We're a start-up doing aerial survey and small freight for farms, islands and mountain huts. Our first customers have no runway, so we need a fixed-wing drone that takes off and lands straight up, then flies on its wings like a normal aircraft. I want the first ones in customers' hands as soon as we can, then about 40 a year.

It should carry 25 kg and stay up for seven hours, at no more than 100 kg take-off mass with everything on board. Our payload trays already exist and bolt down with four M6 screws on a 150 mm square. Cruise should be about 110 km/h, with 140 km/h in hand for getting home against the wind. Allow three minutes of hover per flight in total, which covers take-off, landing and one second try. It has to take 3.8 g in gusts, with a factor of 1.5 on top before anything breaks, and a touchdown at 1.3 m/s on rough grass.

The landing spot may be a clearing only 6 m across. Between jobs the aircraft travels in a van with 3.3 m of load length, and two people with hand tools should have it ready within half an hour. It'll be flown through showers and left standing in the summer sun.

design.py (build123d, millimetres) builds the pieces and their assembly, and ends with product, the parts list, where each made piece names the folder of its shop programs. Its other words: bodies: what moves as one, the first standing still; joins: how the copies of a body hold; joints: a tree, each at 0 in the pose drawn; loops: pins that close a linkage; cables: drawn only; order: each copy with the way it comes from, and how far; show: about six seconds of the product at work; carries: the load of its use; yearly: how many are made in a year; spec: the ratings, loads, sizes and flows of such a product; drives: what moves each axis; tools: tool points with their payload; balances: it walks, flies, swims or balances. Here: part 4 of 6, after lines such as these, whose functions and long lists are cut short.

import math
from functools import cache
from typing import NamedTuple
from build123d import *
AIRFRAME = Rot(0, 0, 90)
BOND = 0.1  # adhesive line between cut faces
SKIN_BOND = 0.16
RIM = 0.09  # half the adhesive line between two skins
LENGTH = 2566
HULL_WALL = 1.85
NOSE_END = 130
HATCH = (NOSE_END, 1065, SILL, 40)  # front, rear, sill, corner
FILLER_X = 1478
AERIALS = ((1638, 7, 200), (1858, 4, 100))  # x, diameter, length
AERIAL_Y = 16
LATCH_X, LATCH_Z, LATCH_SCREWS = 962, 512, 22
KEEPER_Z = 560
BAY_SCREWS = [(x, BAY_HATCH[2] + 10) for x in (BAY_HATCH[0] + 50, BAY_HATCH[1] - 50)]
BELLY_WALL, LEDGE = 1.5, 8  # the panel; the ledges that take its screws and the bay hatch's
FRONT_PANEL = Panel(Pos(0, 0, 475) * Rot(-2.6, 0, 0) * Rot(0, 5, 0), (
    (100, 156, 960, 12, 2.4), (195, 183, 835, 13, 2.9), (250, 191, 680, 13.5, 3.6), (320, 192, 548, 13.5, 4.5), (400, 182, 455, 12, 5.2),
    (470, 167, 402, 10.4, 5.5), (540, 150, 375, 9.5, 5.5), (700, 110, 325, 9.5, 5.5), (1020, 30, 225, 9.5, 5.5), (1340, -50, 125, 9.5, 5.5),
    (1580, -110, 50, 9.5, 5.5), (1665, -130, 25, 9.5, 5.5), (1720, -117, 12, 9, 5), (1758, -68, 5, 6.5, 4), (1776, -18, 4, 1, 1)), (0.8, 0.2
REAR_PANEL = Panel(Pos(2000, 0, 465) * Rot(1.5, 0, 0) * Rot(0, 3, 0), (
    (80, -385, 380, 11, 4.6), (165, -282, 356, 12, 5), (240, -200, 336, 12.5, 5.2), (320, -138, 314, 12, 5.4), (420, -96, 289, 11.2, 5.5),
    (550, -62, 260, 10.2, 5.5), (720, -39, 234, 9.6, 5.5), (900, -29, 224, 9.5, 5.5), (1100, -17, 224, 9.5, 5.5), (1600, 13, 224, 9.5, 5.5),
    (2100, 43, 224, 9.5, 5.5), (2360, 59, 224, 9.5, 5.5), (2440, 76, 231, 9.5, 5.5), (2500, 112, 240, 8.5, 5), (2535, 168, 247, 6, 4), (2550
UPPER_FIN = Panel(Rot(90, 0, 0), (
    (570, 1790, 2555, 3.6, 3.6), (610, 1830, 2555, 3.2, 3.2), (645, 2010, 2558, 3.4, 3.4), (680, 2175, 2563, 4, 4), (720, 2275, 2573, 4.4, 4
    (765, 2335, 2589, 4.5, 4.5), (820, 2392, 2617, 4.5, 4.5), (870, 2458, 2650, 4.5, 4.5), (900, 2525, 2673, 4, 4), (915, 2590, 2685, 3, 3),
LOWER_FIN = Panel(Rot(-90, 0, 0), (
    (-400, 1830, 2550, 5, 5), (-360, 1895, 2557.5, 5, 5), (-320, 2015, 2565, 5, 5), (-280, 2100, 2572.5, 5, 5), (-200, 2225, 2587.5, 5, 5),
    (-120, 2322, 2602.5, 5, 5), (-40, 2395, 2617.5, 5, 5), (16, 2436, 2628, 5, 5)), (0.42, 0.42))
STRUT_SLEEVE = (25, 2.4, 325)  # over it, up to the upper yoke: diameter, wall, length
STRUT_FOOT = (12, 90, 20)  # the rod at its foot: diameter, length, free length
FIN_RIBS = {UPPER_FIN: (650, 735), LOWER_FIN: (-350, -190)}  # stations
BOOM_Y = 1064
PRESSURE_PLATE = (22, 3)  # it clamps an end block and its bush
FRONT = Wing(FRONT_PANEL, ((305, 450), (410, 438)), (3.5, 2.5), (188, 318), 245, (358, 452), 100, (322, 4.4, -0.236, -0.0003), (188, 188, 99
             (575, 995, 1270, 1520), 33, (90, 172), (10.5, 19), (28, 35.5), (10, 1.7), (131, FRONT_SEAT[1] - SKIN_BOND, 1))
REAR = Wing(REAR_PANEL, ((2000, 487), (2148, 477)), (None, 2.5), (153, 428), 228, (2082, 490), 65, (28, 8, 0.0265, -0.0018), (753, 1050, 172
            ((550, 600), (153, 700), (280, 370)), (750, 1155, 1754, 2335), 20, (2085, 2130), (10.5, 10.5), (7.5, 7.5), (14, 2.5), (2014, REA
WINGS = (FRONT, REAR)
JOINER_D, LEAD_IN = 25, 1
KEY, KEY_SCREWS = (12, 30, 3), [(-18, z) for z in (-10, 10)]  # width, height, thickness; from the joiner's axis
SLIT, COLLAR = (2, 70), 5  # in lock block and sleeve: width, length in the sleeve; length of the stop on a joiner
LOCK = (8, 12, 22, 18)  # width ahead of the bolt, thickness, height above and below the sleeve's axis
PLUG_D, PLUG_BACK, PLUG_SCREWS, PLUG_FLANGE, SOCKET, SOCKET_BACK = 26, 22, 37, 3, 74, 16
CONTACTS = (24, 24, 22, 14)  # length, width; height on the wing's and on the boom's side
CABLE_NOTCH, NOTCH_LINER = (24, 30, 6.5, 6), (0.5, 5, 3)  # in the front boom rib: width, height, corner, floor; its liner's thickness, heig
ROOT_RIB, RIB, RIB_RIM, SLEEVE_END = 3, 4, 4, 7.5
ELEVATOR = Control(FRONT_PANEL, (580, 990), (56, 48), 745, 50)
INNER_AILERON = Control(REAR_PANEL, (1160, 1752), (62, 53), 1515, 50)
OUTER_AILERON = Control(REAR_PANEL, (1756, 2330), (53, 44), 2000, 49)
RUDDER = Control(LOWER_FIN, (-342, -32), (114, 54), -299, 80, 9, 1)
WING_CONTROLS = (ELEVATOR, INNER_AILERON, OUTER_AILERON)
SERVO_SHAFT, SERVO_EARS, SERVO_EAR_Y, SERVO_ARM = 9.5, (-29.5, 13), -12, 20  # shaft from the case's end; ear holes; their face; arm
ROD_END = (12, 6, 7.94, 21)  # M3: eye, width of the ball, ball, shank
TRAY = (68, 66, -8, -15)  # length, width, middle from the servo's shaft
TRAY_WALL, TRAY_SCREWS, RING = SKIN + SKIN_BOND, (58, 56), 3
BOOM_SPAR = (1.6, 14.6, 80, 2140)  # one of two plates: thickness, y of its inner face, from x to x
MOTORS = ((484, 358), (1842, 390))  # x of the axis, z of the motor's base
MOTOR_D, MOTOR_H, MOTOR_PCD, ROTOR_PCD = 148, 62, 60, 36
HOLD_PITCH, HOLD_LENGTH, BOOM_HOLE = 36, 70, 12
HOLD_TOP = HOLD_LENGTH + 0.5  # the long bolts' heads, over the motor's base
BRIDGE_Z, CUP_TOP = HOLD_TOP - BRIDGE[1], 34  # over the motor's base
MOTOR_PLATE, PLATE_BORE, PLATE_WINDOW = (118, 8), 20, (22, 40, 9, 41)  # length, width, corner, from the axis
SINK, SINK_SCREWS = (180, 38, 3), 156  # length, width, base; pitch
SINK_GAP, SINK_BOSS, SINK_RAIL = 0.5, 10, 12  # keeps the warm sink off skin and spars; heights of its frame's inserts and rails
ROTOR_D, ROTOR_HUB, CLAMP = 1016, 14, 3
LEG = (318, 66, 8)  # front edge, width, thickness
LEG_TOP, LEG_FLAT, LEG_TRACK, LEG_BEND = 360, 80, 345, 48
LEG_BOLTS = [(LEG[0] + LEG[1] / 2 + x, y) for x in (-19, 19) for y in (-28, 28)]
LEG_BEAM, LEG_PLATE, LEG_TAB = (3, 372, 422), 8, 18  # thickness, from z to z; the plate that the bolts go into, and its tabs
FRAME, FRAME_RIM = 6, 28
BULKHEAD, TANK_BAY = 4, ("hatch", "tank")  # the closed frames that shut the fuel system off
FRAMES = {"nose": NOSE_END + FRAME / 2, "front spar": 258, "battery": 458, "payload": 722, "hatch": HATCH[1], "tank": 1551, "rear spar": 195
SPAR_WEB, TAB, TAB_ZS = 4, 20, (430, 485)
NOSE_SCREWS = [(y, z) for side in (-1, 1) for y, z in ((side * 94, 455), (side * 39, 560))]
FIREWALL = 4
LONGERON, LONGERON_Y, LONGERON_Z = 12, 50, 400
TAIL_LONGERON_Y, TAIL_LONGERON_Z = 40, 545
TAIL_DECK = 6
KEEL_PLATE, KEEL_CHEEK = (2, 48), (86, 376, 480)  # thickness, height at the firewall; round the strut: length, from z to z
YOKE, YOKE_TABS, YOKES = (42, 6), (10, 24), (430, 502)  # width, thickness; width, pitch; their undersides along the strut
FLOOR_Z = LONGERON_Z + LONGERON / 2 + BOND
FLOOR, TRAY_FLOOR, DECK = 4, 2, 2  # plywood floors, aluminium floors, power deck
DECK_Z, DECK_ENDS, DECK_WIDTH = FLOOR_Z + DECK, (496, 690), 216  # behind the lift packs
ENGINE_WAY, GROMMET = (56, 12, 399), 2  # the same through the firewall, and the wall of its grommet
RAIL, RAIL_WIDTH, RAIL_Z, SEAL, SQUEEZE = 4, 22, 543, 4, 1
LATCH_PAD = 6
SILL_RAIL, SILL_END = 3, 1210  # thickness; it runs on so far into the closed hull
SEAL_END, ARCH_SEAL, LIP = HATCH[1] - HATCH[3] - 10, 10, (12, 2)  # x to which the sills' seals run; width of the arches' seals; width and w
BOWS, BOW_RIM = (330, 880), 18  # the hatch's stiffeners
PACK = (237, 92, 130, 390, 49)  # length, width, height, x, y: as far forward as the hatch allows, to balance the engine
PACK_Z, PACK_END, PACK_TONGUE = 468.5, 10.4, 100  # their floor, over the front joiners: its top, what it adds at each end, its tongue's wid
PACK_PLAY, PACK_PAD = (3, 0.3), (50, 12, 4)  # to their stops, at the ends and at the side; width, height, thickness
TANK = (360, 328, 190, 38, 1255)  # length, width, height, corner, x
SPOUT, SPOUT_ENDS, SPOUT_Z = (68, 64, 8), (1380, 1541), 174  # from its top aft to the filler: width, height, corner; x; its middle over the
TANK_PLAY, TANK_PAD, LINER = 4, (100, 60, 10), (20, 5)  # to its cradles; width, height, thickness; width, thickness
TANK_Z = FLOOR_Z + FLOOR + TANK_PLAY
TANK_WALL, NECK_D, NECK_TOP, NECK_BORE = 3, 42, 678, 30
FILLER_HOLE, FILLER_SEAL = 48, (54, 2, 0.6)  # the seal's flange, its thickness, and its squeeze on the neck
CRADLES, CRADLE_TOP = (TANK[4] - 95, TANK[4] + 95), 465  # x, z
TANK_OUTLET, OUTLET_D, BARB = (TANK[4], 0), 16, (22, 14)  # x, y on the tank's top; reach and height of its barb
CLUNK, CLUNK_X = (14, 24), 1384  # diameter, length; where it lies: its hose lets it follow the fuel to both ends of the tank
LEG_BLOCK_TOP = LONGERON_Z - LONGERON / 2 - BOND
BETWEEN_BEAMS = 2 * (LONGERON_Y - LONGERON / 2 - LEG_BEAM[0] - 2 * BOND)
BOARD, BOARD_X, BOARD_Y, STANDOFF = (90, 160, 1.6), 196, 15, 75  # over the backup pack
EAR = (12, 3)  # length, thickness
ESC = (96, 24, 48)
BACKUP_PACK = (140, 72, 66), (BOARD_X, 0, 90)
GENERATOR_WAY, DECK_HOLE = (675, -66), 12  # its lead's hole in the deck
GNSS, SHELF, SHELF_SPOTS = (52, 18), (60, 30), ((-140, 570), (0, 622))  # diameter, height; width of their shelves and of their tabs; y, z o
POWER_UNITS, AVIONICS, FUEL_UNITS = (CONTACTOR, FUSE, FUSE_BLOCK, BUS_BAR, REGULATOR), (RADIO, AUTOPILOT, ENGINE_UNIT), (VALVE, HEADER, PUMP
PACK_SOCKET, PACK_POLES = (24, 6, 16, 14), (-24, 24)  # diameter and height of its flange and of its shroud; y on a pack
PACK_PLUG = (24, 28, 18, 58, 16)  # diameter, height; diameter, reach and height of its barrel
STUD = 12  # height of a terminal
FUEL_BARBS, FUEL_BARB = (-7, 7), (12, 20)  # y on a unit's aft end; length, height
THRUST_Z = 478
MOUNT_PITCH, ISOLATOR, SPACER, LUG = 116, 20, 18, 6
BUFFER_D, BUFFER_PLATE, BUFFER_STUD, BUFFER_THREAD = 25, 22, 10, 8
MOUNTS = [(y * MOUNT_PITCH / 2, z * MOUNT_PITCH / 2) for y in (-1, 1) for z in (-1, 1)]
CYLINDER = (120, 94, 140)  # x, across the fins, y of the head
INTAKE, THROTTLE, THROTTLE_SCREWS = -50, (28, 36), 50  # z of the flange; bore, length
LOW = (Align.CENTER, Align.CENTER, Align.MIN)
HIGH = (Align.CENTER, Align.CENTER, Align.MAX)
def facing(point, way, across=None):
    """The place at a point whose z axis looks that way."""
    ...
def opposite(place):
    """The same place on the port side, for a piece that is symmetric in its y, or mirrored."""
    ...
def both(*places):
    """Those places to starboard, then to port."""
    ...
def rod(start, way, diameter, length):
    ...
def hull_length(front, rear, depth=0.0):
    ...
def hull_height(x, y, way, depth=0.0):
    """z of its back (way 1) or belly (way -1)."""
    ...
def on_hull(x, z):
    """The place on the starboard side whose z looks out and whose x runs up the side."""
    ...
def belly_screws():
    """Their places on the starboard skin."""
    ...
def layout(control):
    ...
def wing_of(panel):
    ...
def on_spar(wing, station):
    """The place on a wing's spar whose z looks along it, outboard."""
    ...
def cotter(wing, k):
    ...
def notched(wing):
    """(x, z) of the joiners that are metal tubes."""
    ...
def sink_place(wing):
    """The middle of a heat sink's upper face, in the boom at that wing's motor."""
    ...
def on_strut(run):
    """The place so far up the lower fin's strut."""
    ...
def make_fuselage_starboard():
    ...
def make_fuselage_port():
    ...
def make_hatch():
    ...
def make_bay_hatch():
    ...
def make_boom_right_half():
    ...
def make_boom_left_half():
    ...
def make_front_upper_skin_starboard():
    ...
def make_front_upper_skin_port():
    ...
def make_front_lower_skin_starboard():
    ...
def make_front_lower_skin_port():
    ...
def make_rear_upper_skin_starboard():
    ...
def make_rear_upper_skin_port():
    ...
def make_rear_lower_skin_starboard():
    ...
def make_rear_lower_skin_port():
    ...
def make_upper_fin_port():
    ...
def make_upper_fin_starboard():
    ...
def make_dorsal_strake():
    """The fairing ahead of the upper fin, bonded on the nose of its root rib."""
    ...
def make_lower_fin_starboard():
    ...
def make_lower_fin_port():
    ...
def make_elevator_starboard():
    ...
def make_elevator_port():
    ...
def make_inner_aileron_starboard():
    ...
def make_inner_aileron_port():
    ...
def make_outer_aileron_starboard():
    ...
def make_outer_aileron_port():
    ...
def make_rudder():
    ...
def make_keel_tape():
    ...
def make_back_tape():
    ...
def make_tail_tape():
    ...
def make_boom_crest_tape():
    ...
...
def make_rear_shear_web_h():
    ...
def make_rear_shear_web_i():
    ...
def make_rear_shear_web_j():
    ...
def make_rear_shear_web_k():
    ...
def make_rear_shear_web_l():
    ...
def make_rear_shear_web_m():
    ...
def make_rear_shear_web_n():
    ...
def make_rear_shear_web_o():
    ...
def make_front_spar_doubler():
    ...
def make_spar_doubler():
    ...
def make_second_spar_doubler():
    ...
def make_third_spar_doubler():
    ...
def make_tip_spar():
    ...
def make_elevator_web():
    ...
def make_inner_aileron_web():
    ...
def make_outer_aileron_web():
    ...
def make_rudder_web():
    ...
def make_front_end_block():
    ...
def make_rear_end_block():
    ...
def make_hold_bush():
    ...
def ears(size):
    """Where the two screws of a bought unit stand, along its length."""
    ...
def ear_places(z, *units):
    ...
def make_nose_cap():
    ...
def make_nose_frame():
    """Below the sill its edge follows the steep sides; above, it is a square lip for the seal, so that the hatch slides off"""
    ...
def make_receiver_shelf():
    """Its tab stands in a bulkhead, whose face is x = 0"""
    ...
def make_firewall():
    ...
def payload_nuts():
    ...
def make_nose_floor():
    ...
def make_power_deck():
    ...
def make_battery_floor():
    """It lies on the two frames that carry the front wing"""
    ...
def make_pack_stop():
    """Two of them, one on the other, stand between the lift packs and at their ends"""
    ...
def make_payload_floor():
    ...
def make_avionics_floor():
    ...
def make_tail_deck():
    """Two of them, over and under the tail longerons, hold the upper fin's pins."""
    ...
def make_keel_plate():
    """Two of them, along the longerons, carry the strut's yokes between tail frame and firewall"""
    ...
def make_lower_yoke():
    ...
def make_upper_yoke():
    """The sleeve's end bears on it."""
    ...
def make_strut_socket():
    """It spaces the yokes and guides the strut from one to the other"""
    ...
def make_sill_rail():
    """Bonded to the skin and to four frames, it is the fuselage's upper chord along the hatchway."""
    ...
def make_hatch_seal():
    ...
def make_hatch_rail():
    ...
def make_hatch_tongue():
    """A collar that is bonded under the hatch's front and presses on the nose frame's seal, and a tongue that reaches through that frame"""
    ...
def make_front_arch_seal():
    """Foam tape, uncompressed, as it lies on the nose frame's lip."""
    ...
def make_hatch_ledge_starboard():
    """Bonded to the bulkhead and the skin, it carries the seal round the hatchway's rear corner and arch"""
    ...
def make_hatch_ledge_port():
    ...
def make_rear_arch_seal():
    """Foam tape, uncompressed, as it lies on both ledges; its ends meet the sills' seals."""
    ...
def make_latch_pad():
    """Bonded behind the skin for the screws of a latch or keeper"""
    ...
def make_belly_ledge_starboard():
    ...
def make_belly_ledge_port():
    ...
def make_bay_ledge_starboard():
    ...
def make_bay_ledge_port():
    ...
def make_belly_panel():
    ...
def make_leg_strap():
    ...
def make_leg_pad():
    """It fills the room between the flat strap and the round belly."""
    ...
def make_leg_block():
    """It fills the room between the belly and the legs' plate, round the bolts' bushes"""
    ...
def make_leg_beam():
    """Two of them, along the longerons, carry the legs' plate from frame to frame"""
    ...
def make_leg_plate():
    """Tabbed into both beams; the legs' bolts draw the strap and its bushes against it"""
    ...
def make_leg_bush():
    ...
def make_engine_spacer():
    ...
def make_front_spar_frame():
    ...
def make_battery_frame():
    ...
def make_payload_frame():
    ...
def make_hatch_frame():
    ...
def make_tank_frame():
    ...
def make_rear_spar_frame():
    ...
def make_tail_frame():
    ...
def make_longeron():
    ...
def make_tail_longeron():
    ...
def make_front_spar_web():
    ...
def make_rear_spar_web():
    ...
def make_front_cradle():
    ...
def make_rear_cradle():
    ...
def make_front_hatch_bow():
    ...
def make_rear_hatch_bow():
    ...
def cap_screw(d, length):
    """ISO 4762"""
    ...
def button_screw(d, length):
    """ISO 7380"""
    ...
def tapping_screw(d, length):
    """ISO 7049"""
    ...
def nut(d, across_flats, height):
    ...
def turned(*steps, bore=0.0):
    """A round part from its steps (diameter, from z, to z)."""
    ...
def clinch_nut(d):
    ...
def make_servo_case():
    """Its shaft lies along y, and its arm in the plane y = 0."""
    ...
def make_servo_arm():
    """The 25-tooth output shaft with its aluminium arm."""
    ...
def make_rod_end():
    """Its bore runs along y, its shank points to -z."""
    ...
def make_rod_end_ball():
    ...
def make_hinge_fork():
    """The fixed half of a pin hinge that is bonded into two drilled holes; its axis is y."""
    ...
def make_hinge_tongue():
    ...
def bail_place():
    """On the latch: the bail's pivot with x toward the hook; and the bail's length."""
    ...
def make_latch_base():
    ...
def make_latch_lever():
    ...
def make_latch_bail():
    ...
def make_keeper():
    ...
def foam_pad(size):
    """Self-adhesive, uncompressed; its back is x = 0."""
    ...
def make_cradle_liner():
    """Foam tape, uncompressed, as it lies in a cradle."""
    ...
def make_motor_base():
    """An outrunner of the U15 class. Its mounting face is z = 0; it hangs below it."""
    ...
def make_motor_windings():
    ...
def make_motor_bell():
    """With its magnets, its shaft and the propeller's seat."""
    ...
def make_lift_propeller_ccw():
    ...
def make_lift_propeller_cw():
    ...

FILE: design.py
# ---------------------------------------------------------------- Bought: electrics

@cache
def unit(size, studs=(), hole=4.5, corner=3, barbs=()):
    """A case on two ears, with studs on top for its leads, or barbs on its end for hoses."""
    with BuildPart() as case:
        with BuildSketch():
            RectangleRounded(*size[:2], corner)
        extrude(amount=size[2])
        chamfer(case.faces().sort_by()[-1].edges(), 1)
        with BuildSketch():
            RectangleRounded(size[0] + 2 * EAR[0], 14, 4)
            with Locations(*((x, 0) for x in ears(size))):
                Circle(hole / 2, mode=Mode.SUBTRACT)
        extrude(amount=EAR[1])
        for x in studs:
            with Locations((x, 0, size[2])):
                Cylinder(6, 4, align=LOW)
                Cylinder(3, STUD, align=LOW)
        for y in barbs:
            with Locations(Pos(size[0] / 2, y, FUEL_BARB[1]) * Rot(0, 90, 0)):
                Cylinder(2.5, FUEL_BARB[0], align=LOW)
                Cylinder(1.5, FUEL_BARB[0], align=LOW, mode=Mode.SUBTRACT)
    return case.part


@cache
def make_lift_pack():
    with BuildPart() as pack:
        Box(*PACK[:3], align=LOW)
        fillet(pack.edges().filter_by(Axis.X), 6)
        with Locations(*((0, y, PACK[2]) for y in PACK_POLES)):
            Cylinder(PACK_SOCKET[0] / 2, PACK_SOCKET[1], align=LOW)
            Cylinder(PACK_SOCKET[2] / 2, PACK_SOCKET[1] + PACK_SOCKET[3], align=LOW)
        chamfer(pack.edges().group_by(Axis.Z)[-1], 1)
    return pack.part


@cache
def make_pack_plug():
    """A touch-proof angle plug that latches on a pack's socket; plus and minus are keyed differently. Its lead leaves toward -x."""
    d, height, barrel, reach, level = PACK_PLUG
    with BuildPart() as plug:
        Cylinder(d / 2, height, align=LOW)
        fillet(plug.edges().group_by(Axis.Z)[-1], 2)
        with Locations(Pos(0, 0, level) * Rot(0, -90, 0)):
            Cylinder(barrel / 2, reach, align=LOW)
        with Locations((d / 2, 0, level)):  # release button
            Box(6, 10, 10)
        Cylinder(PACK_SOCKET[2] / 2, PACK_SOCKET[3] + 1, align=LOW, mode=Mode.SUBTRACT)
    return plug.part


def connector(*steps, mouth=0.0):
    """Half of a wing's blind-mating connector: a flange on z = 0 to 3, and its round steps. The plug's nose and the socket's mouth have a lead-in."""
    barrel = turned(*steps)
    with BuildPart() as half:
        with BuildSketch():
            RectangleRounded(PLUG_SCREWS + 9, PLUG_D + 4, 9)
            with GridLocations(PLUG_SCREWS, 0, 2, 1):
                Circle(1.7, mode=Mode.SUBTRACT)
        extrude(amount=PLUG_FLANGE)
        add(barrel)
        if mouth:
            with Locations((0, 0, SOCKET)):
                Cylinder(mouth / 2, 16, align=HIGH, mode=Mode.SUBTRACT)
        chamfer(half.edges().group_by(Axis.Z)[-1].sort_by(SortBy.RADIUS)[0], LEAD_IN)
    return half.part


@cache
def make_wing_socket():
    return connector((PLUG_D, 0, SOCKET), (PLUG_BACK, -SOCKET_BACK, 0), mouth=20.4)


@cache
def make_wing_plug():
    return connector((PLUG_BACK, -12, 0), (20, 0, 31))


@cache
def contact_block(height):
    """Half of the sprung contact block in a boom's seat; its face is z = 0."""
    with BuildPart() as half:
        Box(*CONTACTS[:2], height, align=LOW)
        chamfer(half.edges().filter_by(Axis.Z), 1)
    return half.part


def make_aerial(d, length):
    """A rubber whip that is pressed into its hole from below, until its barb opens behind the skin."""
    with BuildPart() as whip:
        with BuildSketch(Plane.XZ):
            Polygon((0, 9), (2.8, 9), (4.1, 2.6), (3.5, 2.6), (3.5, -0.6), (6, -0.6), (d / 2, -18), (0.4 * d, -length), (0, -length), align=None)
        revolve(axis=Axis.Z)
    return whip.part


@cache
def key_switch():
    """M16 x 1"""
    with BuildPart() as switch:
        add(turned((20, 0, 3), (16, -30, 0)))
        with Locations((0, 0, 3)):
            Box(8, 1.6, 8, mode=Mode.SUBTRACT)
    return switch.part


@cache
def make_buffer_bush():
    """The tapped plate of a rubber buffer 25 x 20 M6."""
    with BuildPart() as bush:
        add(turned((BUFFER_PLATE, ISOLATOR - 2, ISOLATOR), (9.4, ISOLATOR - BUFFER_THREAD - 1, ISOLATOR)))
        with Locations((0, 0, ISOLATOR)):
            Cylinder(3, BUFFER_THREAD, align=HIGH, mode=Mode.SUBTRACT)
    return bush.part


@cache
def make_buffer_rubber():
    with BuildPart() as rubber:
        add(turned((BUFFER_D, 2, ISOLATOR - 2)))
        add(turned((9.4, ISOLATOR - BUFFER_THREAD - 1, ISOLATOR)), mode=Mode.SUBTRACT)
    return rubber.part


def make_grommet():
    """It lines the firewall's slot; its flange stands on z = 0."""
    with BuildPart() as grommet:
        for wall, depth in ((2 * GROMMET, GROMMET), (GROMMET, -FIREWALL - GROMMET)):
            with BuildSketch():
                SlotOverall(*(size + 2 * wall for size in ENGINE_WAY[:2]), rotation=90)
                SlotOverall(*ENGINE_WAY[:2], rotation=90, mode=Mode.SUBTRACT)
            extrude(amount=depth)
    return grommet.part


def make_deck_grommet():
    """It keeps the generator's lead off the edge of the power deck."""
    return turned((DECK_HOLE + 2 * GROMMET, 0, GROMMET), (DECK_HOLE - BOND, -DECK - GROMMET, 0), bore=DECK_HOLE - 2 * GROMMET)


@cache
def make_rib_grommet():
    """It keeps a wing's leads off the edge of the outer root rib; its flange stands on z = 0"""
    return turned((PLUG_D + 2 * GROMMET, 0, GROMMET), (PLUG_D - BOND, -ROOT_RIB - GROMMET, 0), bore=PLUG_D - 2 * GROMMET)


def notch_lining(grown):
    """The floor and corners of the cable notch, from its liner's face to so far into the rib."""
    (width, height, corner, _), (thickness, rise, _) = CABLE_NOTCH, NOTCH_LINER
    with BuildSketch() as face:
        with Locations((0, height / 2)):
            for out, mode in ((grown, Mode.ADD), (-BOND - thickness, Mode.SUBTRACT)):
                RectangleRounded(width + 2 * out, height + 2 * out, corner + out, mode=mode)
        Rectangle(2 * width, 2 * rise, mode=Mode.INTERSECT)
    return face.sketch


@cache
def make_notch_liner():
    """Rubber tape under the lift leads in the front boom rib, folded over both its edges"""
    (thickness, _, fold), half = NOTCH_LINER, FRONT.boom_rib / 2 + BOND
    trough, flap = notch_lining(-BOND), notch_lining(fold)
    with BuildPart() as liner:
        extrude(Plane.XZ * trough, amount=half)
        extrude(Plane.XZ.offset(half) * flap, amount=thickness)
        mirror(about=Plane.XZ)
    return liner.part


def make_ignition_coil():
    with BuildPart() as coil:
        Box(56, 44, 26, align=LOW)
        fillet(coil.edges().filter_by(Axis.Z), 5)
    return coil.part


def make_air_filter():
    """Its collar is clamped on the throttle's mouth, which is z = 0."""
    with BuildPart() as gauze:
        add(turned((58, -34, 0), (THROTTLE[0] + 14, 0, 12)))
        add(turned((THROTTLE[0] + 8, 0, 12), (THROTTLE[0], -26, 0)), mode=Mode.SUBTRACT)
    return gauze.part


def make_filler_cap():
    """A vented cap whose rubber plug spreads in the tank's neck."""
    with BuildPart() as cap:
        add(turned((NECK_BORE, -12, 0), (NECK_D - 2, 0, 6)))
        chamfer(cap.faces().sort_by()[-1].edges(), 2)
        with Locations((0, 0, 6)):
            Box(5, 26, 6, mode=Mode.SUBTRACT)
    return cap.part


def make_filler_seal():
    """A top-hat grommet as it lies on the skin; it grips the tank's neck, so that what is spilt runs off outside."""
    flange, thickness, squeeze = FILLER_SEAL
    top, seat, foot = (hull_length(FILLER_X - flange, FILLER_X + flange, depth) for depth in (-RIM - thickness, -RIM, HULL_WALL + 2 * thickness))
    with BuildPart() as seal:
        add(rod((FILLER_X, 0, NECK_TOP - 30), (0, 0, 1), flange, 40))
        add(seat, mode=Mode.SUBTRACT)
        with Locations((FILLER_X, 0, NECK_TOP - 10)):
            Cylinder(FILLER_HOLE / 2 - BOND / 2, 40)
            Cylinder(NECK_D / 2 - squeeze, 40, mode=Mode.SUBTRACT)
        add(top, mode=Mode.INTERSECT)
        add(foot, mode=Mode.SUBTRACT)
    return seal.part


def make_tank_outlet():
    """An expanding plug in the tank's top, with a barb outside and one inside for the clunk's hose."""
    reach, height = BARB
    with BuildPart() as outlet:
        add(turned((5, -height, 0), (OUTLET_D, -5, 0), (OUTLET_D + 6, 0, 4), (10, 0, height + 6)))
        with Locations(Pos(0, 0, height) * Rot(0, 90, 0)):
            Cylinder(2.5, reach, align=LOW)
            Cylinder(1.5, reach, align=LOW, mode=Mode.SUBTRACT)
        with Locations((0, 0, -height)):
            Cylinder(1.75, 2 * height + 2, align=LOW, mode=Mode.SUBTRACT)
    return outlet.part


def make_clunk():
    """A weighted felt pick-up with its barb; it comes out through the outlet's hole."""
    d, length = CLUNK
    return turned((5, -length / 2, 0), (d, 6 - length / 2, length / 2), bore=3)


# ---------------------------------------------------------------- Places in the airframe
# Wings and rotors count front starboard, front port, rear starboard, rear port; surfaces likewise, and the rudder last.

UP, DOWN, AFT, FORE, OUT = (Vector(way) for way in ((0, 0, 1), (0, 0, -1), (1, 0, 0), (-1, 0, 0), (0, 1, 0)))
ALONG, OVER, LEVEL = Rot(0, 90, 0), Rot(180, 0, 0), Location()
SIDES = {"starboard": 1, "port": -1}
HALVES = [(wing, side) for wing in WINGS for side in SIDES.values()]
SURFACES = [(control, side) for control in WING_CONTROLS for side in SIDES.values()] + [(RUDDER, 1)]
ROTORS = [Pos(x, side * BOOM_Y, z) for x, z in MOTORS for side in SIDES.values()]
ENGINE = Pos(LENGTH, 0, THRUST_Z)
CRANK = ENGINE * ALONG
INTAKE_AT = ENGINE * Pos(CYLINDER[0], 0, INTAKE)
BUTTERFLY = INTAKE_AT * Pos(0, 0, -THROTTLE[1] / 2 - 6)
AVIONICS_Z = FLOOR_Z + TRAY_FLOOR
BOARD_AT = Pos(BOARD_X, 0, AVIONICS_Z + STANDOFF)
LATCH, KEEPER = on_hull(LATCH_X, LATCH_Z), on_hull(LATCH_X, KEEPER_Z)
SHELVES = [Pos(FRAMES[name], *spot) * Rot(0, 0, turn) * Pos(BULKHEAD / 2, 0, 0) for name, spot, turn in zip(TANK_BAY, SHELF_SPOTS, (180, 0))]
RECEIVERS = [shelf * Pos(SHELF[0] / 2, 0, FLOOR + BOND) for shelf in SHELVES]
OUTLET = Pos(*TANK_OUTLET, TANK_Z + TANK[2])
CLUNK_AT = Pos(CLUNK_X, 0, TANK_Z + TANK_WALL + CLUNK[0] / 2) * ALONG
DOOR_AT = Pos(HATCH[1] - BULKHEAD / 2, 0, 0)


def sided(place, side):
    return place if side > 0 else opposite(place)


def on_wings(places):
    return [sided(place, side) for wing, side in HALVES for place in places(wing)]


def bed(control):
    return control.panel.at * layout(control).bed


def on_controls(places, turn=LEVEL):
    """turn brings a piece that is not symmetric in its y into its place on the port side."""
    return [sided(bed(control) * place, side) * (turn if side < 0 else LEVEL) for control, side in SURFACES for place in places(control)]


def on_rotors(*places):
    return [rotor * place for rotor in ROTORS for place in places]


def circle_of(d, count):
    return PolarLocations(d / 2, count, 180 / count).locations


def pair(pitch):
    return [Pos(way * pitch / 2, 0, 0) for way in (-1, 1)]


def joiner_place(wing, k):
    x, z = wing.joiners[k]
    return across(x, -wing.sleeve[1], z)


def key_places():
    return [Pos(x, key_y(wing), z) for wing in WINGS for x, z in notched(wing)]


def spar_places(wing, k):
    return both(wing.panel.at * on_spar(wing, wing.tubes[k]))


def doubler_places(wing, k):
    return both(wing.panel.at * on_spar(wing, wing.doublers[k][0]))


def rib_places(panel, station):
    return both(panel.at * rib_place(panel, station))[:2 if wing_of(panel) else 1]


def shear_web_places(wing, k):
    return both(wing.panel.at * shear_web_line(wing, k)[0])


def socket_place(wing):
    return facing((wing.plug[0], wing.web + SPAR_WEB / 2, wing.plug[1]), OUT, AFT)


def plug_place(wing):
    return facing((wing.plug[0], root_rib_place(wing, False).position.Y - ROOT_RIB / 2, wing.plug[1]), -OUT, AFT)


def seat_place(wing):
    """The middle of a boom's contacts, looking from the wing to the boom."""
    x, z, way = wing.contacts
    return facing((x, BOOM_Y, z), UP * way, AFT)


def boom_bolts(wing):
    return [seat_place(wing) * Pos(x - wing.contacts[0], 0, grip) for x, grip in zip(wing.bolts, wing.grips)]


def bush_places(wing, k, saddle):
    """Of the bushes round a boom's kth bolt, in the saddles or in the end blocks."""
    return both(seat_place(wing) * Pos(wing.bolts[k] - wing.contacts[0], 0, 0) * (OVER if saddle else LEVEL))


def on_sinks(*places):
    return [Pos(0, side * BOOM_Y, 0) * sink_place(wing) * place for wing, side in HALVES for place in places]


def unit_fixings(over):
    """Over the ears of the bought units, or under their floors."""
    return ear_places(DECK_Z + (EAR[1] if over else -DECK), *POWER_UNITS) + ear_places(AVIONICS_Z + (EAR[1] if over else -TRAY_FLOOR), BACKUP_PACK, *AVIONICS)


def pack_plugs():
    """From port to starboard: series link, minus, plus, series link. Their leads leave aft."""
    return [Pos(PACK[3], side * PACK[4] + y, PACK_Z + PACK[2] + PACK_SOCKET[1]) * Rot(0, 0, 180) for side in (-1, 1) for y in PACK_POLES]


def tray_place(control):
    return Pos(-control.reach, 0, 0)


def rod_ends(control):
    """Both rod ends, their shanks toward each other."""
    a, b = linkage(control)
    return [facing(end, end - other, OUT.cross(end - other)) for end, other in ((a, b), (b, a))]


def rod_length(control):
    a, b = linkage(control)
    return 5 * round(((b - a).length - 2 * ROD_END[3] + 16) / 5)


def pushrods(control, sides):
    a, b = linkage(control)
    return [sided(bed(control) * facing((a + b) / 2, b - a) * Pos(0, 0, rod_length(control) / 2), side) for side in sides]


def rib_grommet_places():
    seats = [root_rib_place(wing, True) * across(x, ROOT_RIB / 2 + BOND, z) for wing, (x, z) in zip(WINGS, map(lead_hole, WINGS))]
    return [place for seat in seats for place in both(seat)]


def notch_liner_places():
    x, z = notch_place()
    return both(FRONT_PANEL.at * boom_rib_place(FRONT) * Pos(x, 0, z))


def rail_places(low, thickness):
    return [Pos(0, 0, low), Pos(0, 0, low + thickness) * OVER]


def end_pads(middle, reach):
    """Two pads that face each other along x."""
    return [middle * Rot(0, 0, turn) * Pos(BOND - reach, 0, 0) for turn in (0, 180)]


def tank_pads():
    """On the bulkheads, ahead of the tank and behind its spout."""
    fore, aft = (FRAMES[name] for name in TANK_BAY)
    return [pad * Pos(0, 0, z) for pad, z in zip(end_pads(Pos((fore + aft) / 2, 0, TANK_Z), (aft - fore - BULKHEAD) / 2), (TANK[2] / 2, SPOUT_Z))]


def aerial_place(k):
    return Pos(AERIALS[k][0], AERIAL_Y, hull_height(AERIALS[k][0], AERIAL_Y, -1))


def latch_screws(place):
    return [place * Pos(0, way * LATCH_SCREWS / 2, 1) for way in (-1, 1)]


if __name__ == "__main__":
    assembly = Compound(children=[
        AIRFRAME * make_fuselage_starboard(),  # Fuselage starboard-1
        AIRFRAME * make_fuselage_port(),  # Fuselage port-1
        AIRFRAME * make_hatch(),  # Hatch-1
        AIRFRAME * make_bay_hatch(),  # Bay hatch-1
        AIRFRAME * make_nose_cap(),  # Nose cap-1
        AIRFRAME * make_belly_panel(),  # Belly panel-1
        AIRFRAME * make_nose_frame(),  # Nose frame-1
        AIRFRAME * Pos(FRAMES["front spar"], 0, 0) * make_front_spar_frame(),  # Front spar frame-1
        AIRFRAME * Pos(FRAMES["battery"], 0, 0) * make_battery_frame(),  # Battery frame-1
        AIRFRAME * Pos(FRAMES["payload"], 0, 0) * make_payload_frame(),  # Payload frame-1
        AIRFRAME * Pos(FRAMES["hatch"], 0, 0) * make_hatch_frame(),  # Hatch frame-1
        AIRFRAME * Pos(FRAMES["tank"], 0, 0) * make_tank_frame(),  # Tank frame-1
        AIRFRAME * Pos(FRAMES["rear spar"], 0, 0) * make_rear_spar_frame(),  # Rear spar frame-1
        AIRFRAME * Pos(FRAMES["tail"], 0, 0) * make_tail_frame(),  # Tail frame-1
        AIRFRAME * Pos(LENGTH - FIREWALL / 2, 0, 0) * make_firewall(),  # Firewall-1
        *[AIRFRAME * at * make_longeron() for at in both(Pos(NOSE_END, LONGERON_Y, LONGERON_Z) * ALONG)],  # Longeron
        *[AIRFRAME * at * make_tail_longeron() for at in both(Pos(FRAMES["rear spar"] - FRAME / 2, TAIL_LONGERON_Y, TAIL_LONGERON_Z) * ALONG)],  # Tail longeron
        *[AIRFRAME * at * make_front_spar_web() for at in both(Pos(0, FRONT.web, 0))],  # Front spar web
        AIRFRAME * joiner_place(FRONT, 0) * make_front_main_joiner(),  # Front main joiner-1
        AIRFRAME * joiner_place(FRONT, 1) * make_front_aft_joiner(),  # Front aft joiner-1
        *[AIRFRAME * at * make_rear_spar_web() for at in both(Pos(0, REAR.web, 0))],  # Rear spar web
        AIRFRAME * joiner_place(REAR, 0) * make_rear_main_joiner(),  # Rear main joiner-1
        AIRFRAME * joiner_place(REAR, 1) * make_rear_aft_joiner(),  # Rear aft joiner-1
        *[AIRFRAME * at * make_joiner_key() for at in key_places()],  # Joiner key
        *[AIRFRAME * at * button_screw(3, 6) for at in (key * across(x, KEY[2] / 2, z) for key in key_places() for x, z in KEY_SCREWS)],  # Key screw
        AIRFRAME * Pos(0, 0, FLOOR_Z) * make_nose_floor(),  # Nose floor-1
        AIRFRAME * Pos(0, 0, PACK_Z - FLOOR) * make_battery_floor(),  # Battery floor-1
        *[AIRFRAME * at * make_pack_stop() for at in (Pos(0, 0, PACK_Z + BOND + k * (FRAME + BOND)) for k in (0, 1))],  # Pack stop
        *[AIRFRAME * at * foam_pad(PACK_PAD) for at in both(*end_pads(Pos(*PACK[3:], PACK_Z + FRAME + 2 * BOND), PACK[0] / 2 + PACK_PLAY[0]))],  # Pack pad
        AIRFRAME * Pos(0, 0, FLOOR_Z) * make_payload_floor(),  # Payload floor-1
        AIRFRAME * Pos(CRADLES[0], 0, 0) * make_front_cradle(),  # Front cradle-1
        AIRFRAME * Pos(CRADLES[1], 0, 0) * make_rear_cradle(),  # Rear cradle-1

        *[AIRFRAME * at * make_cradle_liner() for at in (Pos(x, 0, 0) for x in CRADLES)],  # Cradle liner
        *[AIRFRAME * at * foam_pad(TANK_PAD) for at in tank_pads()],  # Tank pad
        *[AIRFRAME * at * make_receiver_shelf() for at in SHELVES],  # Receiver shelf
        AIRFRAME * Pos(0, 0, FLOOR_Z) * make_avionics_floor(),  # Avionics floor-1
        AIRFRAME * Pos(0, 0, DECK_Z - DECK) * make_power_deck(),  # Power deck-1
        *[AIRFRAME * at * make_tail_deck() for at in (Pos(0, 0, TAIL_LONGERON_Z - TAIL_DECK / 2 + way * (LONGERON / 2 + BOND + TAIL_DECK / 2)) for way in (1, -1))],  # Tail deck
        *[AIRFRAME * at * make_keel_plate() for at in both(Pos(0, LONGERON_Y - LONGERON / 2 - BOND - KEEL_PLATE[0] / 2, 0))],  # Keel plate
        AIRFRAME * on_strut(YOKES[0] + YOKE[1] + BOND) * make_strut_socket(),  # Strut socket-1
        AIRFRAME * on_strut(YOKES[0]) * make_lower_yoke(),  # Lower yoke-1
        AIRFRAME * on_strut(YOKES[1]) * make_upper_yoke(),  # Upper yoke-1
        *[AIRFRAME * at * make_sill_rail() for at in rail_places(RAIL_Z - SILL_RAIL, SILL_RAIL)],  # Sill rail
        AIRFRAME * make_upper_sill_tape_starboard(),  # Upper sill tape starboard-1
        AIRFRAME * make_upper_sill_tape_port(),  # Upper sill tape port-1
        AIRFRAME * make_lower_sill_tape_starboard(),  # Lower sill tape starboard-1
        AIRFRAME * make_lower_sill_tape_port(),  # Lower sill tape port-1
        *[AIRFRAME * at * make_hatch_seal() for at in rail_places(RAIL_Z, SEAL)],  # Hatch seal
        *[AIRFRAME * at * make_hatch_rail() for at in rail_places(RAIL_Z + SEAL - SQUEEZE, RAIL)],  # Hatch rail
        AIRFRAME * Pos(BOWS[0], 0, 0) * make_front_hatch_bow(),  # Front hatch bow-1
        AIRFRAME * Pos(BOWS[1], 0, 0) * make_rear_hatch_bow(),  # Rear hatch bow-1
        AIRFRAME * make_hatch_tongue(),  # Hatch tongue-1
        AIRFRAME * make_hatch_ledge_starboard(),  # Hatch ledge starboard-1
        AIRFRAME * make_hatch_ledge_port(),  # Hatch ledge port-1
        AIRFRAME * Pos(NOSE_END + LIP[0] - 2 * BOND - ARCH_SEAL / 2, 0, 0) * make_front_arch_seal(),  # Front arch seal-1
        AIRFRAME * make_rear_arch_seal(),  # Rear arch seal-1
        AIRFRAME * make_keel_tape(),  # Keel tape-1
        AIRFRAME * make_back_tape(),  # Back tape-1
        AIRFRAME * make_tail_tape(),  # Tail tape-1
        *[AIRFRAME * at * make_latch_pad() for at in both(*(place * Pos(0, 0, -HULL_WALL - SKIN_BOND - BOND - LATCH_PAD) for place in (LATCH, KEEPER)))],  # Latch pad
        AIRFRAME * make_bay_ledge_starboard(),  # Bay ledge starboard-1
        AIRFRAME * make_bay_ledge_port(),  # Bay ledge port-1
        AIRFRAME * make_belly_ledge_starboard(),  # Belly ledge starboard-1
        AIRFRAME * make_belly_ledge_port(),  # Belly ledge port-1
        *[AIRFRAME * at * tapping_screw(2.9, 9.5) for at in both(*(place * Pos(0, 0, BELLY_WALL) for place in belly_screws()))],  # Belly screw
        *[AIRFRAME * at * make_latch_base() for at in both(LATCH)],  # Latch base
        *[AIRFRAME * at * make_latch_lever() for at in both(LATCH)],  # Latch lever
        *[AIRFRAME * at * make_latch_bail() for at in both(LATCH * bail_place()[0])],  # Latch bail
        *[AIRFRAME * at * make_keeper() for at in both(KEEPER)],  # Keeper
        *[AIRFRAME * at * tapping_screw(2.9, 9.5) for at in both(*latch_screws(LATCH), *latch_screws(KEEPER))],  # Latch screw
        *[AIRFRAME * at * tapping_screw(2.9, 9.5) for at in both(*(on_hull(x, z) for x, z in BAY_SCREWS))],  # Bay screw
        *[AIRFRAME * at * tapping_screw(2.9, 13) for at in (Pos(NOSE_END + FRAME, y, z) * ALONG for y, z in NOSE_SCREWS)],  # Nose screw
        *[AIRFRAME * at * clinch_nut(6) for at in (Pos(x, y, FLOOR_Z) * OVER for x, y in payload_nuts())],  # Payload nut

        AIRFRAME * make_leg_strap(),  # Leg strap-1
        AIRFRAME * make_leg_pad(),  # Leg pad-1
        AIRFRAME * make_leg_block(),  # Leg block-1
        *[AIRFRAME * at * make_leg_beam() for at in both(Pos(0, (BETWEEN_BEAMS + LEG_BEAM[0]) / 2 + BOND, 0))],  # Leg beam
        AIRFRAME * Pos(0, 0, LEG_BLOCK_TOP + BOND) * make_leg_plate(),  # Leg plate-1
        *[AIRFRAME * at * make_leg_bush() for at in (Pos(x, y, LEG_TOP) for x, y in LEG_BOLTS)],  # Leg bush
        *[AIRFRAME * at * button_screw(6, 50) for at in (Pos(x, y, LEG_TOP - LEG[2]) * OVER for x, y in LEG_BOLTS)],  # Leg bolt

        AIRFRAME * UPPER_FIN.at * make_upper_fin_starboard(),  # Upper fin starboard-1
        AIRFRAME * UPPER_FIN.at * make_upper_fin_port(),  # Upper fin port-1
        AIRFRAME * UPPER_FIN.at * make_dorsal_strake(),  # Dorsal strake-1
        AIRFRAME * UPPER_FIN.at * rib_place(UPPER_FIN, FIN_RIBS[UPPER_FIN][0]) * make_upper_fin_root_rib(),  # Upper fin root rib-1
        AIRFRAME * UPPER_FIN.at * rib_place(UPPER_FIN, FIN_RIBS[UPPER_FIN][1]) * make_upper_fin_outer_rib(),  # Upper fin outer rib-1
        AIRFRAME * LOWER_FIN.at * make_lower_fin_starboard(),  # Lower fin starboard-1
        AIRFRAME * LOWER_FIN.at * make_lower_fin_port(),  # Lower fin port-1
        AIRFRAME * LOWER_FIN.at * rib_place(LOWER_FIN, FIN_RIBS[LOWER_FIN][0]) * make_lower_fin_root_rib(),  # Lower fin root rib-1
        AIRFRAME * LOWER_FIN.at * rib_place(LOWER_FIN, FIN_RIBS[LOWER_FIN][1]) * make_lower_fin_outer_rib(),  # Lower fin outer rib-1
        *[AIRFRAME * at * make_fin_pin() for at in (place for place, _ in fin_tubes(UPPER_FIN))],  # Fin pin
        AIRFRAME * on_strut(0) * make_strut_foot(),  # Strut foot-1
        AIRFRAME * on_strut(STRUT_FOOT[2]) * make_fin_strut(),  # Fin strut-1
        AIRFRAME * on_strut(YOKES[1] - STRUT_SLEEVE[2]) * make_strut_sleeve(),  # Strut sleeve-1
        AIRFRAME * LOWER_FIN.at * make_fin_shoe(),  # Fin shoe-1

        AIRFRAME * FRONT_PANEL.at * make_front_upper_skin_starboard(),  # Front upper skin starboard-1
        AIRFRAME * opposite(FRONT_PANEL.at) * make_front_upper_skin_port(),  # Front upper skin port-1
        AIRFRAME * FRONT_PANEL.at * make_front_lower_skin_starboard(),  # Front lower skin starboard-1
        AIRFRAME * opposite(FRONT_PANEL.at) * make_front_lower_skin_port(),  # Front lower skin port-1
        AIRFRAME * FRONT_PANEL.at * make_front_nose_tape_starboard(),  # Front nose tape starboard-1
        AIRFRAME * opposite(FRONT_PANEL.at) * make_front_nose_tape_port(),  # Front nose tape port-1
        *[AIRFRAME * at * make_front_inner_root_rib() for at in both(root_rib_place(FRONT, False))],  # Front inner root rib
        *[AIRFRAME * at * make_front_outer_root_rib() for at in both(root_rib_place(FRONT, True))],  # Front outer root rib
        *[AIRFRAME * at * make_front_rib_a() for at in rib_places(FRONT_PANEL, FRONT.ribs[0])],  # Front rib A
        *[AIRFRAME * at * make_front_rib_b() for at in rib_places(FRONT_PANEL, FRONT.ribs[1])],  # Front rib B
        *[AIRFRAME * at * make_front_rib_c() for at in rib_places(FRONT_PANEL, FRONT.ribs[2])],  # Front rib C
        *[AIRFRAME * at * make_front_rib_d() for at in rib_places(FRONT_PANEL, FRONT.ribs[3])],  # Front rib D
        *[AIRFRAME * at * make_front_shear_web_a() for at in shear_web_places(FRONT, 0)],  # Front shear web A
        *[AIRFRAME * at * make_front_shear_web_b() for at in shear_web_places(FRONT, 1)],  # Front shear web B
        *[AIRFRAME * at * make_front_shear_web_c() for at in shear_web_places(FRONT, 2)],  # Front shear web C
        *[AIRFRAME * at * make_front_shear_web_d() for at in shear_web_places(FRONT, 3)],  # Front shear web D
        *[AIRFRAME * at * make_front_shear_web_e() for at in shear_web_places(FRONT, 4)],  # Front shear web E
        *[AIRFRAME * at * make_front_shear_web_f() for at in shear_web_places(FRONT, 5)],  # Front shear web F
        *[AIRFRAME * at * make_front_shear_web_g() for at in shear_web_places(FRONT, 6)],  # Front shear web G
        *[AIRFRAME * at * make_front_shear_web_h() for at in shear_web_places(FRONT, 7)],  # Front shear web H
        *[AIRFRAME * at * make_front_shear_web_i() for at in shear_web_places(FRONT, 8)],  # Front shear web I
        *[AIRFRAME * at * make_front_shear_web_j() for at in shear_web_places(FRONT, 9)],  # Front shear web J
        AIRFRAME * FRONT_PANEL.at * boom_rib_place(FRONT) * make_front_boom_rib_starboard(),  # Front boom rib starboard-1
        AIRFRAME * opposite(FRONT_PANEL.at * boom_rib_place(FRONT)) * make_front_boom_rib_port(),  # Front boom rib port-1
        *[AIRFRAME * at * make_front_root_spar() for at in spar_places(FRONT, 0)],  # Front root spar
        *[AIRFRAME * at * make_front_mid_spar() for at in spar_places(FRONT, 1)],  # Front mid spar
        *[AIRFRAME * at * make_front_sleeve() for at in both(*(across(x, FRONT.sleeve[0], z) for x, z in FRONT.joiners))],  # Front sleeve
        AIRFRAME * Pos(0, BOOM_Y, 0) * make_front_saddle_starboard(),  # Front saddle starboard-1
        AIRFRAME * Pos(0, -BOOM_Y, 0) * make_front_saddle_port(),  # Front saddle port-1
        AIRFRAME * REAR_PANEL.at * make_rear_upper_skin_starboard(),  # Rear upper skin starboard-1
        AIRFRAME * opposite(REAR_PANEL.at) * make_rear_upper_skin_port(),  # Rear upper skin port-1
        AIRFRAME * REAR_PANEL.at * make_rear_lower_skin_starboard(),  # Rear lower skin starboard-1
        AIRFRAME * opposite(REAR_PANEL.at) * make_rear_lower_skin_port(),  # Rear lower skin port-1
        AIRFRAME * REAR_PANEL.at * make_rear_nose_tape_starboard(),  # Rear nose tape starboard-1
        AIRFRAME * opposite(REAR_PANEL.at) * make_rear_nose_tape_port(),  # Rear nose tape port-1
        *[AIRFRAME * at * make_rear_inner_root_rib() for at in both(root_rib_place(REAR, False))],  # Rear inner root rib
        *[AIRFRAME * at * make_rear_outer_root_rib() for at in both(root_rib_place(REAR, True))],  # Rear outer root rib
        *[AIRFRAME * at * make_rear_rib_a() for at in rib_places(REAR_PANEL, REAR.ribs[0])],  # Rear rib A
        *[AIRFRAME * at * make_rear_rib_b() for at in rib_places(REAR_PANEL, REAR.ribs[1])],  # Rear rib B
        *[AIRFRAME * at * make_rear_rib_c() for at in rib_places(REAR_PANEL, REAR.ribs[2])],  # Rear rib C
        *[AIRFRAME * at * make_rear_rib_d() for at in rib_places(REAR_PANEL, REAR.ribs[3])],  # Rear rib D
        *[AIRFRAME * at * make_rear_shear_web_a() for at in shear_web_places(REAR, 0)],  # Rear shear web A
        *[AIRFRAME * at * make_rear_shear_web_b() for at in shear_web_places(REAR, 1)],  # Rear shear web B
        *[AIRFRAME * at * make_rear_shear_web_c() for at in shear_web_places(REAR, 2)],  # Rear shear web C
        *[AIRFRAME * at * make_rear_shear_web_d() for at in shear_web_places(REAR, 3)],  # Rear shear web D
        *[AIRFRAME * at * make_rear_shear_web_e() for at in shear_web_places(REAR, 4)],  # Rear shear web E
        *[AIRFRAME * at * make_rear_shear_web_f() for at in shear_web_places(REAR, 5)],  # Rear shear web F
        *[AIRFRAME * at * make_rear_shear_web_g() for at in shear_web_places(REAR, 6)],  # Rear shear web G
        *[AIRFRAME * at * make_rear_shear_web_h() for at in shear_web_places(REAR, 7)],  # Rear shear web H
        *[AIRFRAME * at * make_rear_shear_web_i() for at in shear_web_places(REAR, 8)],  # Rear shear web I
        *[AIRFRAME * at * make_rear_shear_web_j() for at in shear_web_places(REAR, 9)],  # Rear shear web J
        *[AIRFRAME * at * make_rear_shear_web_k() for at in shear_web_places(REAR, 10)],  # Rear shear web K
        *[AIRFRAME * at * make_rear_shear_web_l() for at in shear_web_places(REAR, 11)],  # Rear shear web L
        *[AIRFRAME * at * make_rear_shear_web_m() for at in shear_web_places(REAR, 12)],  # Rear shear web M
        *[AIRFRAME * at * make_rear_shear_web_n() for at in shear_web_places(REAR, 13)],  # Rear shear web N
        *[AIRFRAME * at * make_rear_shear_web_o() for at in shear_web_places(REAR, 14)],  # Rear shear web O
        AIRFRAME * REAR_PANEL.at * boom_rib_place(REAR) * make_rear_boom_rib_starboard(),  # Rear boom rib starboard-1
        AIRFRAME * opposite(REAR_PANEL.at * boom_rib_place(REAR)) * make_rear_boom_rib_port(),  # Rear boom rib port-1
        *[AIRFRAME * at * make_rear_root_spar() for at in spar_places(REAR, 0)],  # Rear root spar
        *[AIRFRAME * at * make_rear_mid_spar() for at in spar_places(REAR, 1)],  # Rear mid spar
        *[AIRFRAME * at * make_rear_sleeve() for at in both(*(across(x, REAR.sleeve[0], z) for x, z in REAR.joiners))],  # Rear sleeve
        AIRFRAME * Pos(0, BOOM_Y, 0) * make_rear_saddle_starboard(),  # Rear saddle starboard-1
        AIRFRAME * Pos(0, -BOOM_Y, 0) * make_rear_saddle_port(),  # Rear saddle port-1
        *[AIRFRAME * at * make_front_spar_doubler() for at in doubler_places(FRONT, 0)],  # Front spar doubler
        *[AIRFRAME * at * make_spar_doubler() for at in doubler_places(REAR, 0)],  # Spar doubler
        *[AIRFRAME * at * make_second_spar_doubler() for at in doubler_places(REAR, 1)],  # Second spar doubler
        *[AIRFRAME * at * make_third_spar_doubler() for at in doubler_places(REAR, 2)],  # Third spar doubler
        *[AIRFRAME * at * make_tip_spar() for at in spar_places(FRONT, 2) + spar_places(REAR, 2)],  # Tip spar
        *[AIRFRAME * at * make_lock_block() for at in on_wings(lambda wing: [Pos(x, wing.lock, z) for x, z in notched(wing)])],  # Lock block
        *[AIRFRAME * at * make_rod_lock_block() for at in both(Pos(REAR.joiners[0][0], REAR.lock, REAR.joiners[0][1]))],  # Rod lock block
        *[AIRFRAME * at * make_joiner_collar() for at in on_wings(lambda wing: [across(x, wing.sleeve[0] - COLLAR, z) for x, z in wing.joiners])],  # Joiner collar
        *[AIRFRAME * at * button_screw(6, 40) for at in on_wings(lambda wing: [Pos(x - cotter(wing, k), wing.lock, z + LOCK[2]) for k, (x, z) in enumerate(wing.joiners)])],  # Wing bolt
        *[AIRFRAME * at * make_wing_socket() for at in on_wings(lambda wing: [socket_place(wing)])],  # Wing socket
        *[AIRFRAME * at * make_wing_plug() for at in on_wings(lambda wing: [plug_place(wing)])],  # Wing plug
        *[AIRFRAME * at * button_screw(3, 6) for at in on_wings(lambda wing: [half(wing) * Pos(0, 0, PLUG_FLANGE) * screw for half in (socket_place, plug_place) for screw in pair(PLUG_SCREWS)])],  # Connector screw
        *[AIRFRAME * at * contact_block(CONTACTS[2]) for at in on_wings(lambda wing: [seat_place(wing) * OVER])],  # Saddle contacts

        AIRFRAME * bed(ELEVATOR) * make_elevator_starboard(),  # Elevator starboard-1
        AIRFRAME * opposite(bed(ELEVATOR)) * make_elevator_port(),  # Elevator port-1
        *[AIRFRAME * at * make_elevator_web() for at in both(ELEVATOR.panel.at * web_place(ELEVATOR))],  # Elevator web
        AIRFRAME * bed(INNER_AILERON) * make_inner_aileron_starboard(),  # Inner aileron starboard-1
        AIRFRAME * opposite(bed(INNER_AILERON)) * make_inner_aileron_port(),  # Inner aileron port-1
        *[AIRFRAME * at * make_inner_aileron_web() for at in both(INNER_AILERON.panel.at * web_place(INNER_AILERON))],  # Inner aileron web
        AIRFRAME * bed(OUTER_AILERON) * make_outer_aileron_starboard(),  # Outer aileron starboard-1
        AIRFRAME * opposite(bed(OUTER_AILERON)) * make_outer_aileron_port(),  # Outer aileron port-1
        *[AIRFRAME * at * make_outer_aileron_web() for at in both(OUTER_AILERON.panel.at * web_place(OUTER_AILERON))],  # Outer aileron web
        AIRFRAME * bed(RUDDER) * make_rudder(),  # Rudder-1
        AIRFRAME * LOWER_FIN.at * web_place(RUDDER) * make_rudder_web(),  # Rudder web-1
        *[AIRFRAME * at * make_hinge_fork() for at in on_controls(lambda control: [layout(control).axis(y) for y in layout(control).hinges()])],  # Hinge fork
        *[AIRFRAME * at * make_hinge_tongue() for at in on_controls(lambda control: [layout(control).axis(y) for y in layout(control).hinges()])],  # Hinge tongue
        *[AIRFRAME * at * make_horn() for at in on_controls(lambda control: [LEVEL])],  # Horn
        *[AIRFRAME * at * make_tray_ring() for at in on_controls(lambda control: [tray_place(control) * Pos(*TRAY[2:], TRAY_WALL)])],  # Tray ring
        *[AIRFRAME * at * make_servo_tray_starboard() for at in (bed(control) * tray_place(control) for control in WING_CONTROLS)],  # Servo tray starboard
        *[AIRFRAME * at * make_servo_tray_port() for at in (opposite(bed(control) * tray_place(control)) for control in WING_CONTROLS)],  # Servo tray port
        AIRFRAME * bed(RUDDER) * tray_place(RUDDER) * make_servo_tray_starboard(),  # Rudder tray-1
        *[AIRFRAME * at * button_screw(3, 5) for at in on_controls(lambda control: [tray_place(control) * Pos(*TRAY[2:]) * corner * OVER for corner in GridLocations(*TRAY_SCREWS, 2, 2)])],  # Tray screw
        *[AIRFRAME * at * make_servo_case() for at in on_controls(lambda control: [servo_place(control)], OVER)],  # Servo case
        *[AIRFRAME * at * make_servo_arm() for at in on_controls(lambda control: [servo_place(control)], Rot(0, 0, 180))],  # Servo arm
        *[AIRFRAME * at * tapping_screw(2.2, 9.5) for at in on_controls(lambda control: [servo_place(control) * facing((x, SERVO_EAR_Y, 0), OUT) for x in SERVO_EARS])],  # Servo screw
        *[AIRFRAME * at * make_rod_end() for at in on_controls(rod_ends)],  # Rod end
        *[AIRFRAME * at * make_rod_end_ball() for at in on_controls(rod_ends)],  # Rod end ball
        *[AIRFRAME * at * nut(3, 5.5, 2.4) for at in on_controls(lambda control: [end * Pos(0, 0, -ROD_END[3]) * OVER for end in rod_ends(control)])],  # Jam nut
        *[AIRFRAME * at * button_screw(3, 10) for at in on_controls(lambda control: [facing(ball + OUT * ROD_END[1] / 2, OUT) for ball in linkage(control)])],  # Pivot screw

        *[AIRFRAME * at * turned((3, -rod_length(ELEVATOR), 0)) for at in (rod for control in WING_CONTROLS for rod in pushrods(control, (1, -1)))],  # Pushrod
        *[AIRFRAME * at * turned((3, -rod_length(RUDDER), 0)) for at in pushrods(RUDDER, [1])],  # Rudder pushrod

        *[AIRFRAME * at * make_boom_right_half() for at in both(Pos(0, BOOM_Y, 0))],  # Boom right half
        *[AIRFRAME * at * make_boom_left_half() for at in both(Pos(0, BOOM_Y, 0))],  # Boom left half
        *[AIRFRAME * at * make_boom_crest_tape() for at in both(Pos(0, BOOM_Y, 0))],  # Boom crest tape
        *[AIRFRAME * at * make_boom_front_tape() for at in both(Pos(0, BOOM_Y, 0))],  # Boom front tape
        *[AIRFRAME * at * make_boom_middle_tape() for at in both(Pos(0, BOOM_Y, 0))],  # Boom middle tape
        *[AIRFRAME * at * make_boom_rear_tape() for at in both(Pos(0, BOOM_Y, 0))],  # Boom rear tape
        *[AIRFRAME * at * make_boom_spar() for at in (Pos(0, side * BOOM_Y + way * (BOOM_SPAR[1] + BOOM_SPAR[0] / 2), 0) for side in (1, -1) for way in (1, -1))],  # Boom spar
        *[AIRFRAME * at * make_front_end_block() for at in both(Pos(0, BOOM_Y, 0))],  # Front end block
        *[AIRFRAME * at * make_rear_end_block() for at in both(Pos(0, BOOM_Y, 0))],  # Rear end block
        *[AIRFRAME * at * make_pressure_plate() for at in on_wings(lambda wing: [bolt * Pos(0, 0, -PRESSURE_PLATE[1]) for bolt in boom_bolts(wing)])],  # Pressure plate
        *[AIRFRAME * at * make_front_block_bush() for at in bush_places(FRONT, 0, saddle=False)],  # Front block bush
        *[AIRFRAME * at * make_long_block_bush() for at in bush_places(FRONT, 1, saddle=False)],  # Long block bush
        *[AIRFRAME * at * make_front_saddle_bush() for at in bush_places(FRONT, 0, saddle=True)],  # Front saddle bush
        *[AIRFRAME * at * make_long_saddle_bush() for at in bush_places(FRONT, 1, saddle=True)],  # Long saddle bush
        *[AIRFRAME * at * make_rear_boom_bush() for at in (place for saddle in (False, True) for k in (0, 1) for place in bush_places(REAR, k, saddle))],  # Rear boom bush
        *[AIRFRAME * at * contact_block(CONTACTS[3]) for at in on_wings(lambda wing: [seat_place(wing)])],  # Boom contacts
        *[AIRFRAME * at * cap_screw(6, 60) for at in both(boom_bolts(FRONT)[0])],  # Front boom bolt
        *[AIRFRAME * at * cap_screw(6, 70) for at in both(boom_bolts(FRONT)[1])],  # Long boom bolt
        *[AIRFRAME * at * cap_screw(6, 35) for at in both(*boom_bolts(REAR))],  # Rear boom bolt
        *[AIRFRAME * at * make_motor_frame() for at in ROTORS],  # Motor frame
        *[AIRFRAME * at * make_hold_bush() for at in on_rotors(*(bolt * Pos(0, 0, MOTOR_PLATE[1]) for bolt in pair(HOLD_PITCH)))],  # Hold bush
        *[AIRFRAME * at * make_motor_plate() for at in ROTORS],  # Motor plate
        *[AIRFRAME * at * make_hold_bridge() for at in on_rotors(Pos(0, 0, BRIDGE_Z))],  # Hold bridge
        *[AIRFRAME * at * make_front_sink_frame() for at in on_sinks(LEVEL)[:2]],  # Front sink frame
        *[AIRFRAME * at * make_rear_sink_frame() for at in on_sinks(LEVEL)[2:]],  # Rear sink frame
        *[AIRFRAME * at * turned((5, -8, 0), bore=4) for at in on_sinks(*(screw * Pos(0, 0, SINK_BOSS) for screw in pair(SINK_SCREWS)))],  # Sink insert
        *[AIRFRAME * at * make_heat_sink() for at in on_sinks(LEVEL)],  # Heat sink
        *[AIRFRAME * at * button_screw(4, 12) for at in on_sinks(*(screw * Pos(0, 0, -SINK[2]) * OVER for screw in pair(SINK_SCREWS)))],  # Sink screw
        *[AIRFRAME * at * unit(ESC, hole=3.2) for at in on_sinks(LEVEL)],  # Motor controller
        *[AIRFRAME * at * button_screw(3, 6) for at in on_sinks(*(Pos(x, 0, EAR[1]) for x in ears(ESC)))],  # Controller screw
        *[AIRFRAME * at * make_motor_base() for at in ROTORS],  # Motor base
        *[AIRFRAME * at * make_motor_windings() for at in ROTORS],  # Motor windings
        *[AIRFRAME * at * make_motor_bell() for at in ROTORS],  # Motor bell
        *[AIRFRAME * at * turned((35, -10, 0), bore=17) for at in on_rotors(Pos(0, 0, -2), Pos(0, 0, 24 - MOTOR_H))],  # Motor bearing
        *[AIRFRAME * at * cap_screw(6, 16) for at in on_rotors(*(screw * Pos(0, 0, MOTOR_PLATE[1]) for screw in circle_of(MOTOR_PCD, 4)))],  # Motor screw
        *[AIRFRAME * at * cap_screw(6, HOLD_LENGTH) for at in on_rotors(*(bolt * Pos(0, 0, HOLD_TOP) for bolt in pair(HOLD_PITCH)))],  # Hold bolt
        *[AIRFRAME * at * make_lift_propeller_ccw() for at in (ROTORS[k] * Pos(0, 0, -MOTOR_H - ROTOR_HUB) for k in (1, 2))],  # Lift propeller CCW
        *[AIRFRAME * at * make_lift_propeller_cw() for at in (ROTORS[k] * Pos(0, 0, -MOTOR_H - ROTOR_HUB) for k in (0, 3))],  # Lift propeller CW
        *[AIRFRAME * at * make_clamp_plate() for at in on_rotors(Pos(0, 0, -MOTOR_H - ROTOR_HUB - CLAMP))],  # Clamp plate
        *[AIRFRAME * at * cap_screw(5, 25) for at in on_rotors(*(screw * Pos(0, 0, -MOTOR_H - ROTOR_HUB - CLAMP) * OVER for screw in circle_of(ROTOR_PCD, 4)))],  # Rotor screw

        *[AIRFRAME * at * turned((BUFFER_PLATE, 0, 2), (6, -BUFFER_STUD, 0)) for at in (ENGINE * Pos(0, y, z) * ALONG for y, z in MOUNTS)],  # Buffer stud
        *[AIRFRAME * at * make_buffer_rubber() for at in (ENGINE * Pos(0, y, z) * ALONG for y, z in MOUNTS)],  # Buffer rubber
        *[AIRFRAME * at * make_buffer_bush() for at in (ENGINE * Pos(0, y, z) * ALONG for y, z in MOUNTS)],  # Buffer bush
        AIRFRAME * Pos(LENGTH, 0, ENGINE_WAY[2]) * ALONG * make_grommet(),  # Grommet-1
        AIRFRAME * Pos(*GENERATOR_WAY, DECK_Z) * make_deck_grommet(),  # Deck grommet-1
        *[AIRFRAME * at * make_rib_grommet() for at in rib_grommet_places()],  # Rib grommet
        *[AIRFRAME * at * make_notch_liner() for at in notch_liner_places()],  # Notch liner
        *[AIRFRAME * at * clinch_nut(6) for at in (ENGINE * Pos(-FIREWALL, y, z) * ALONG * OVER for y, z in MOUNTS)],  # Buffer nut
        *[AIRFRAME * at * make_engine_spacer() for at in (ENGINE * Pos(ISOLATOR, y, z) * ALONG for y, z in MOUNTS)],  # Engine spacer
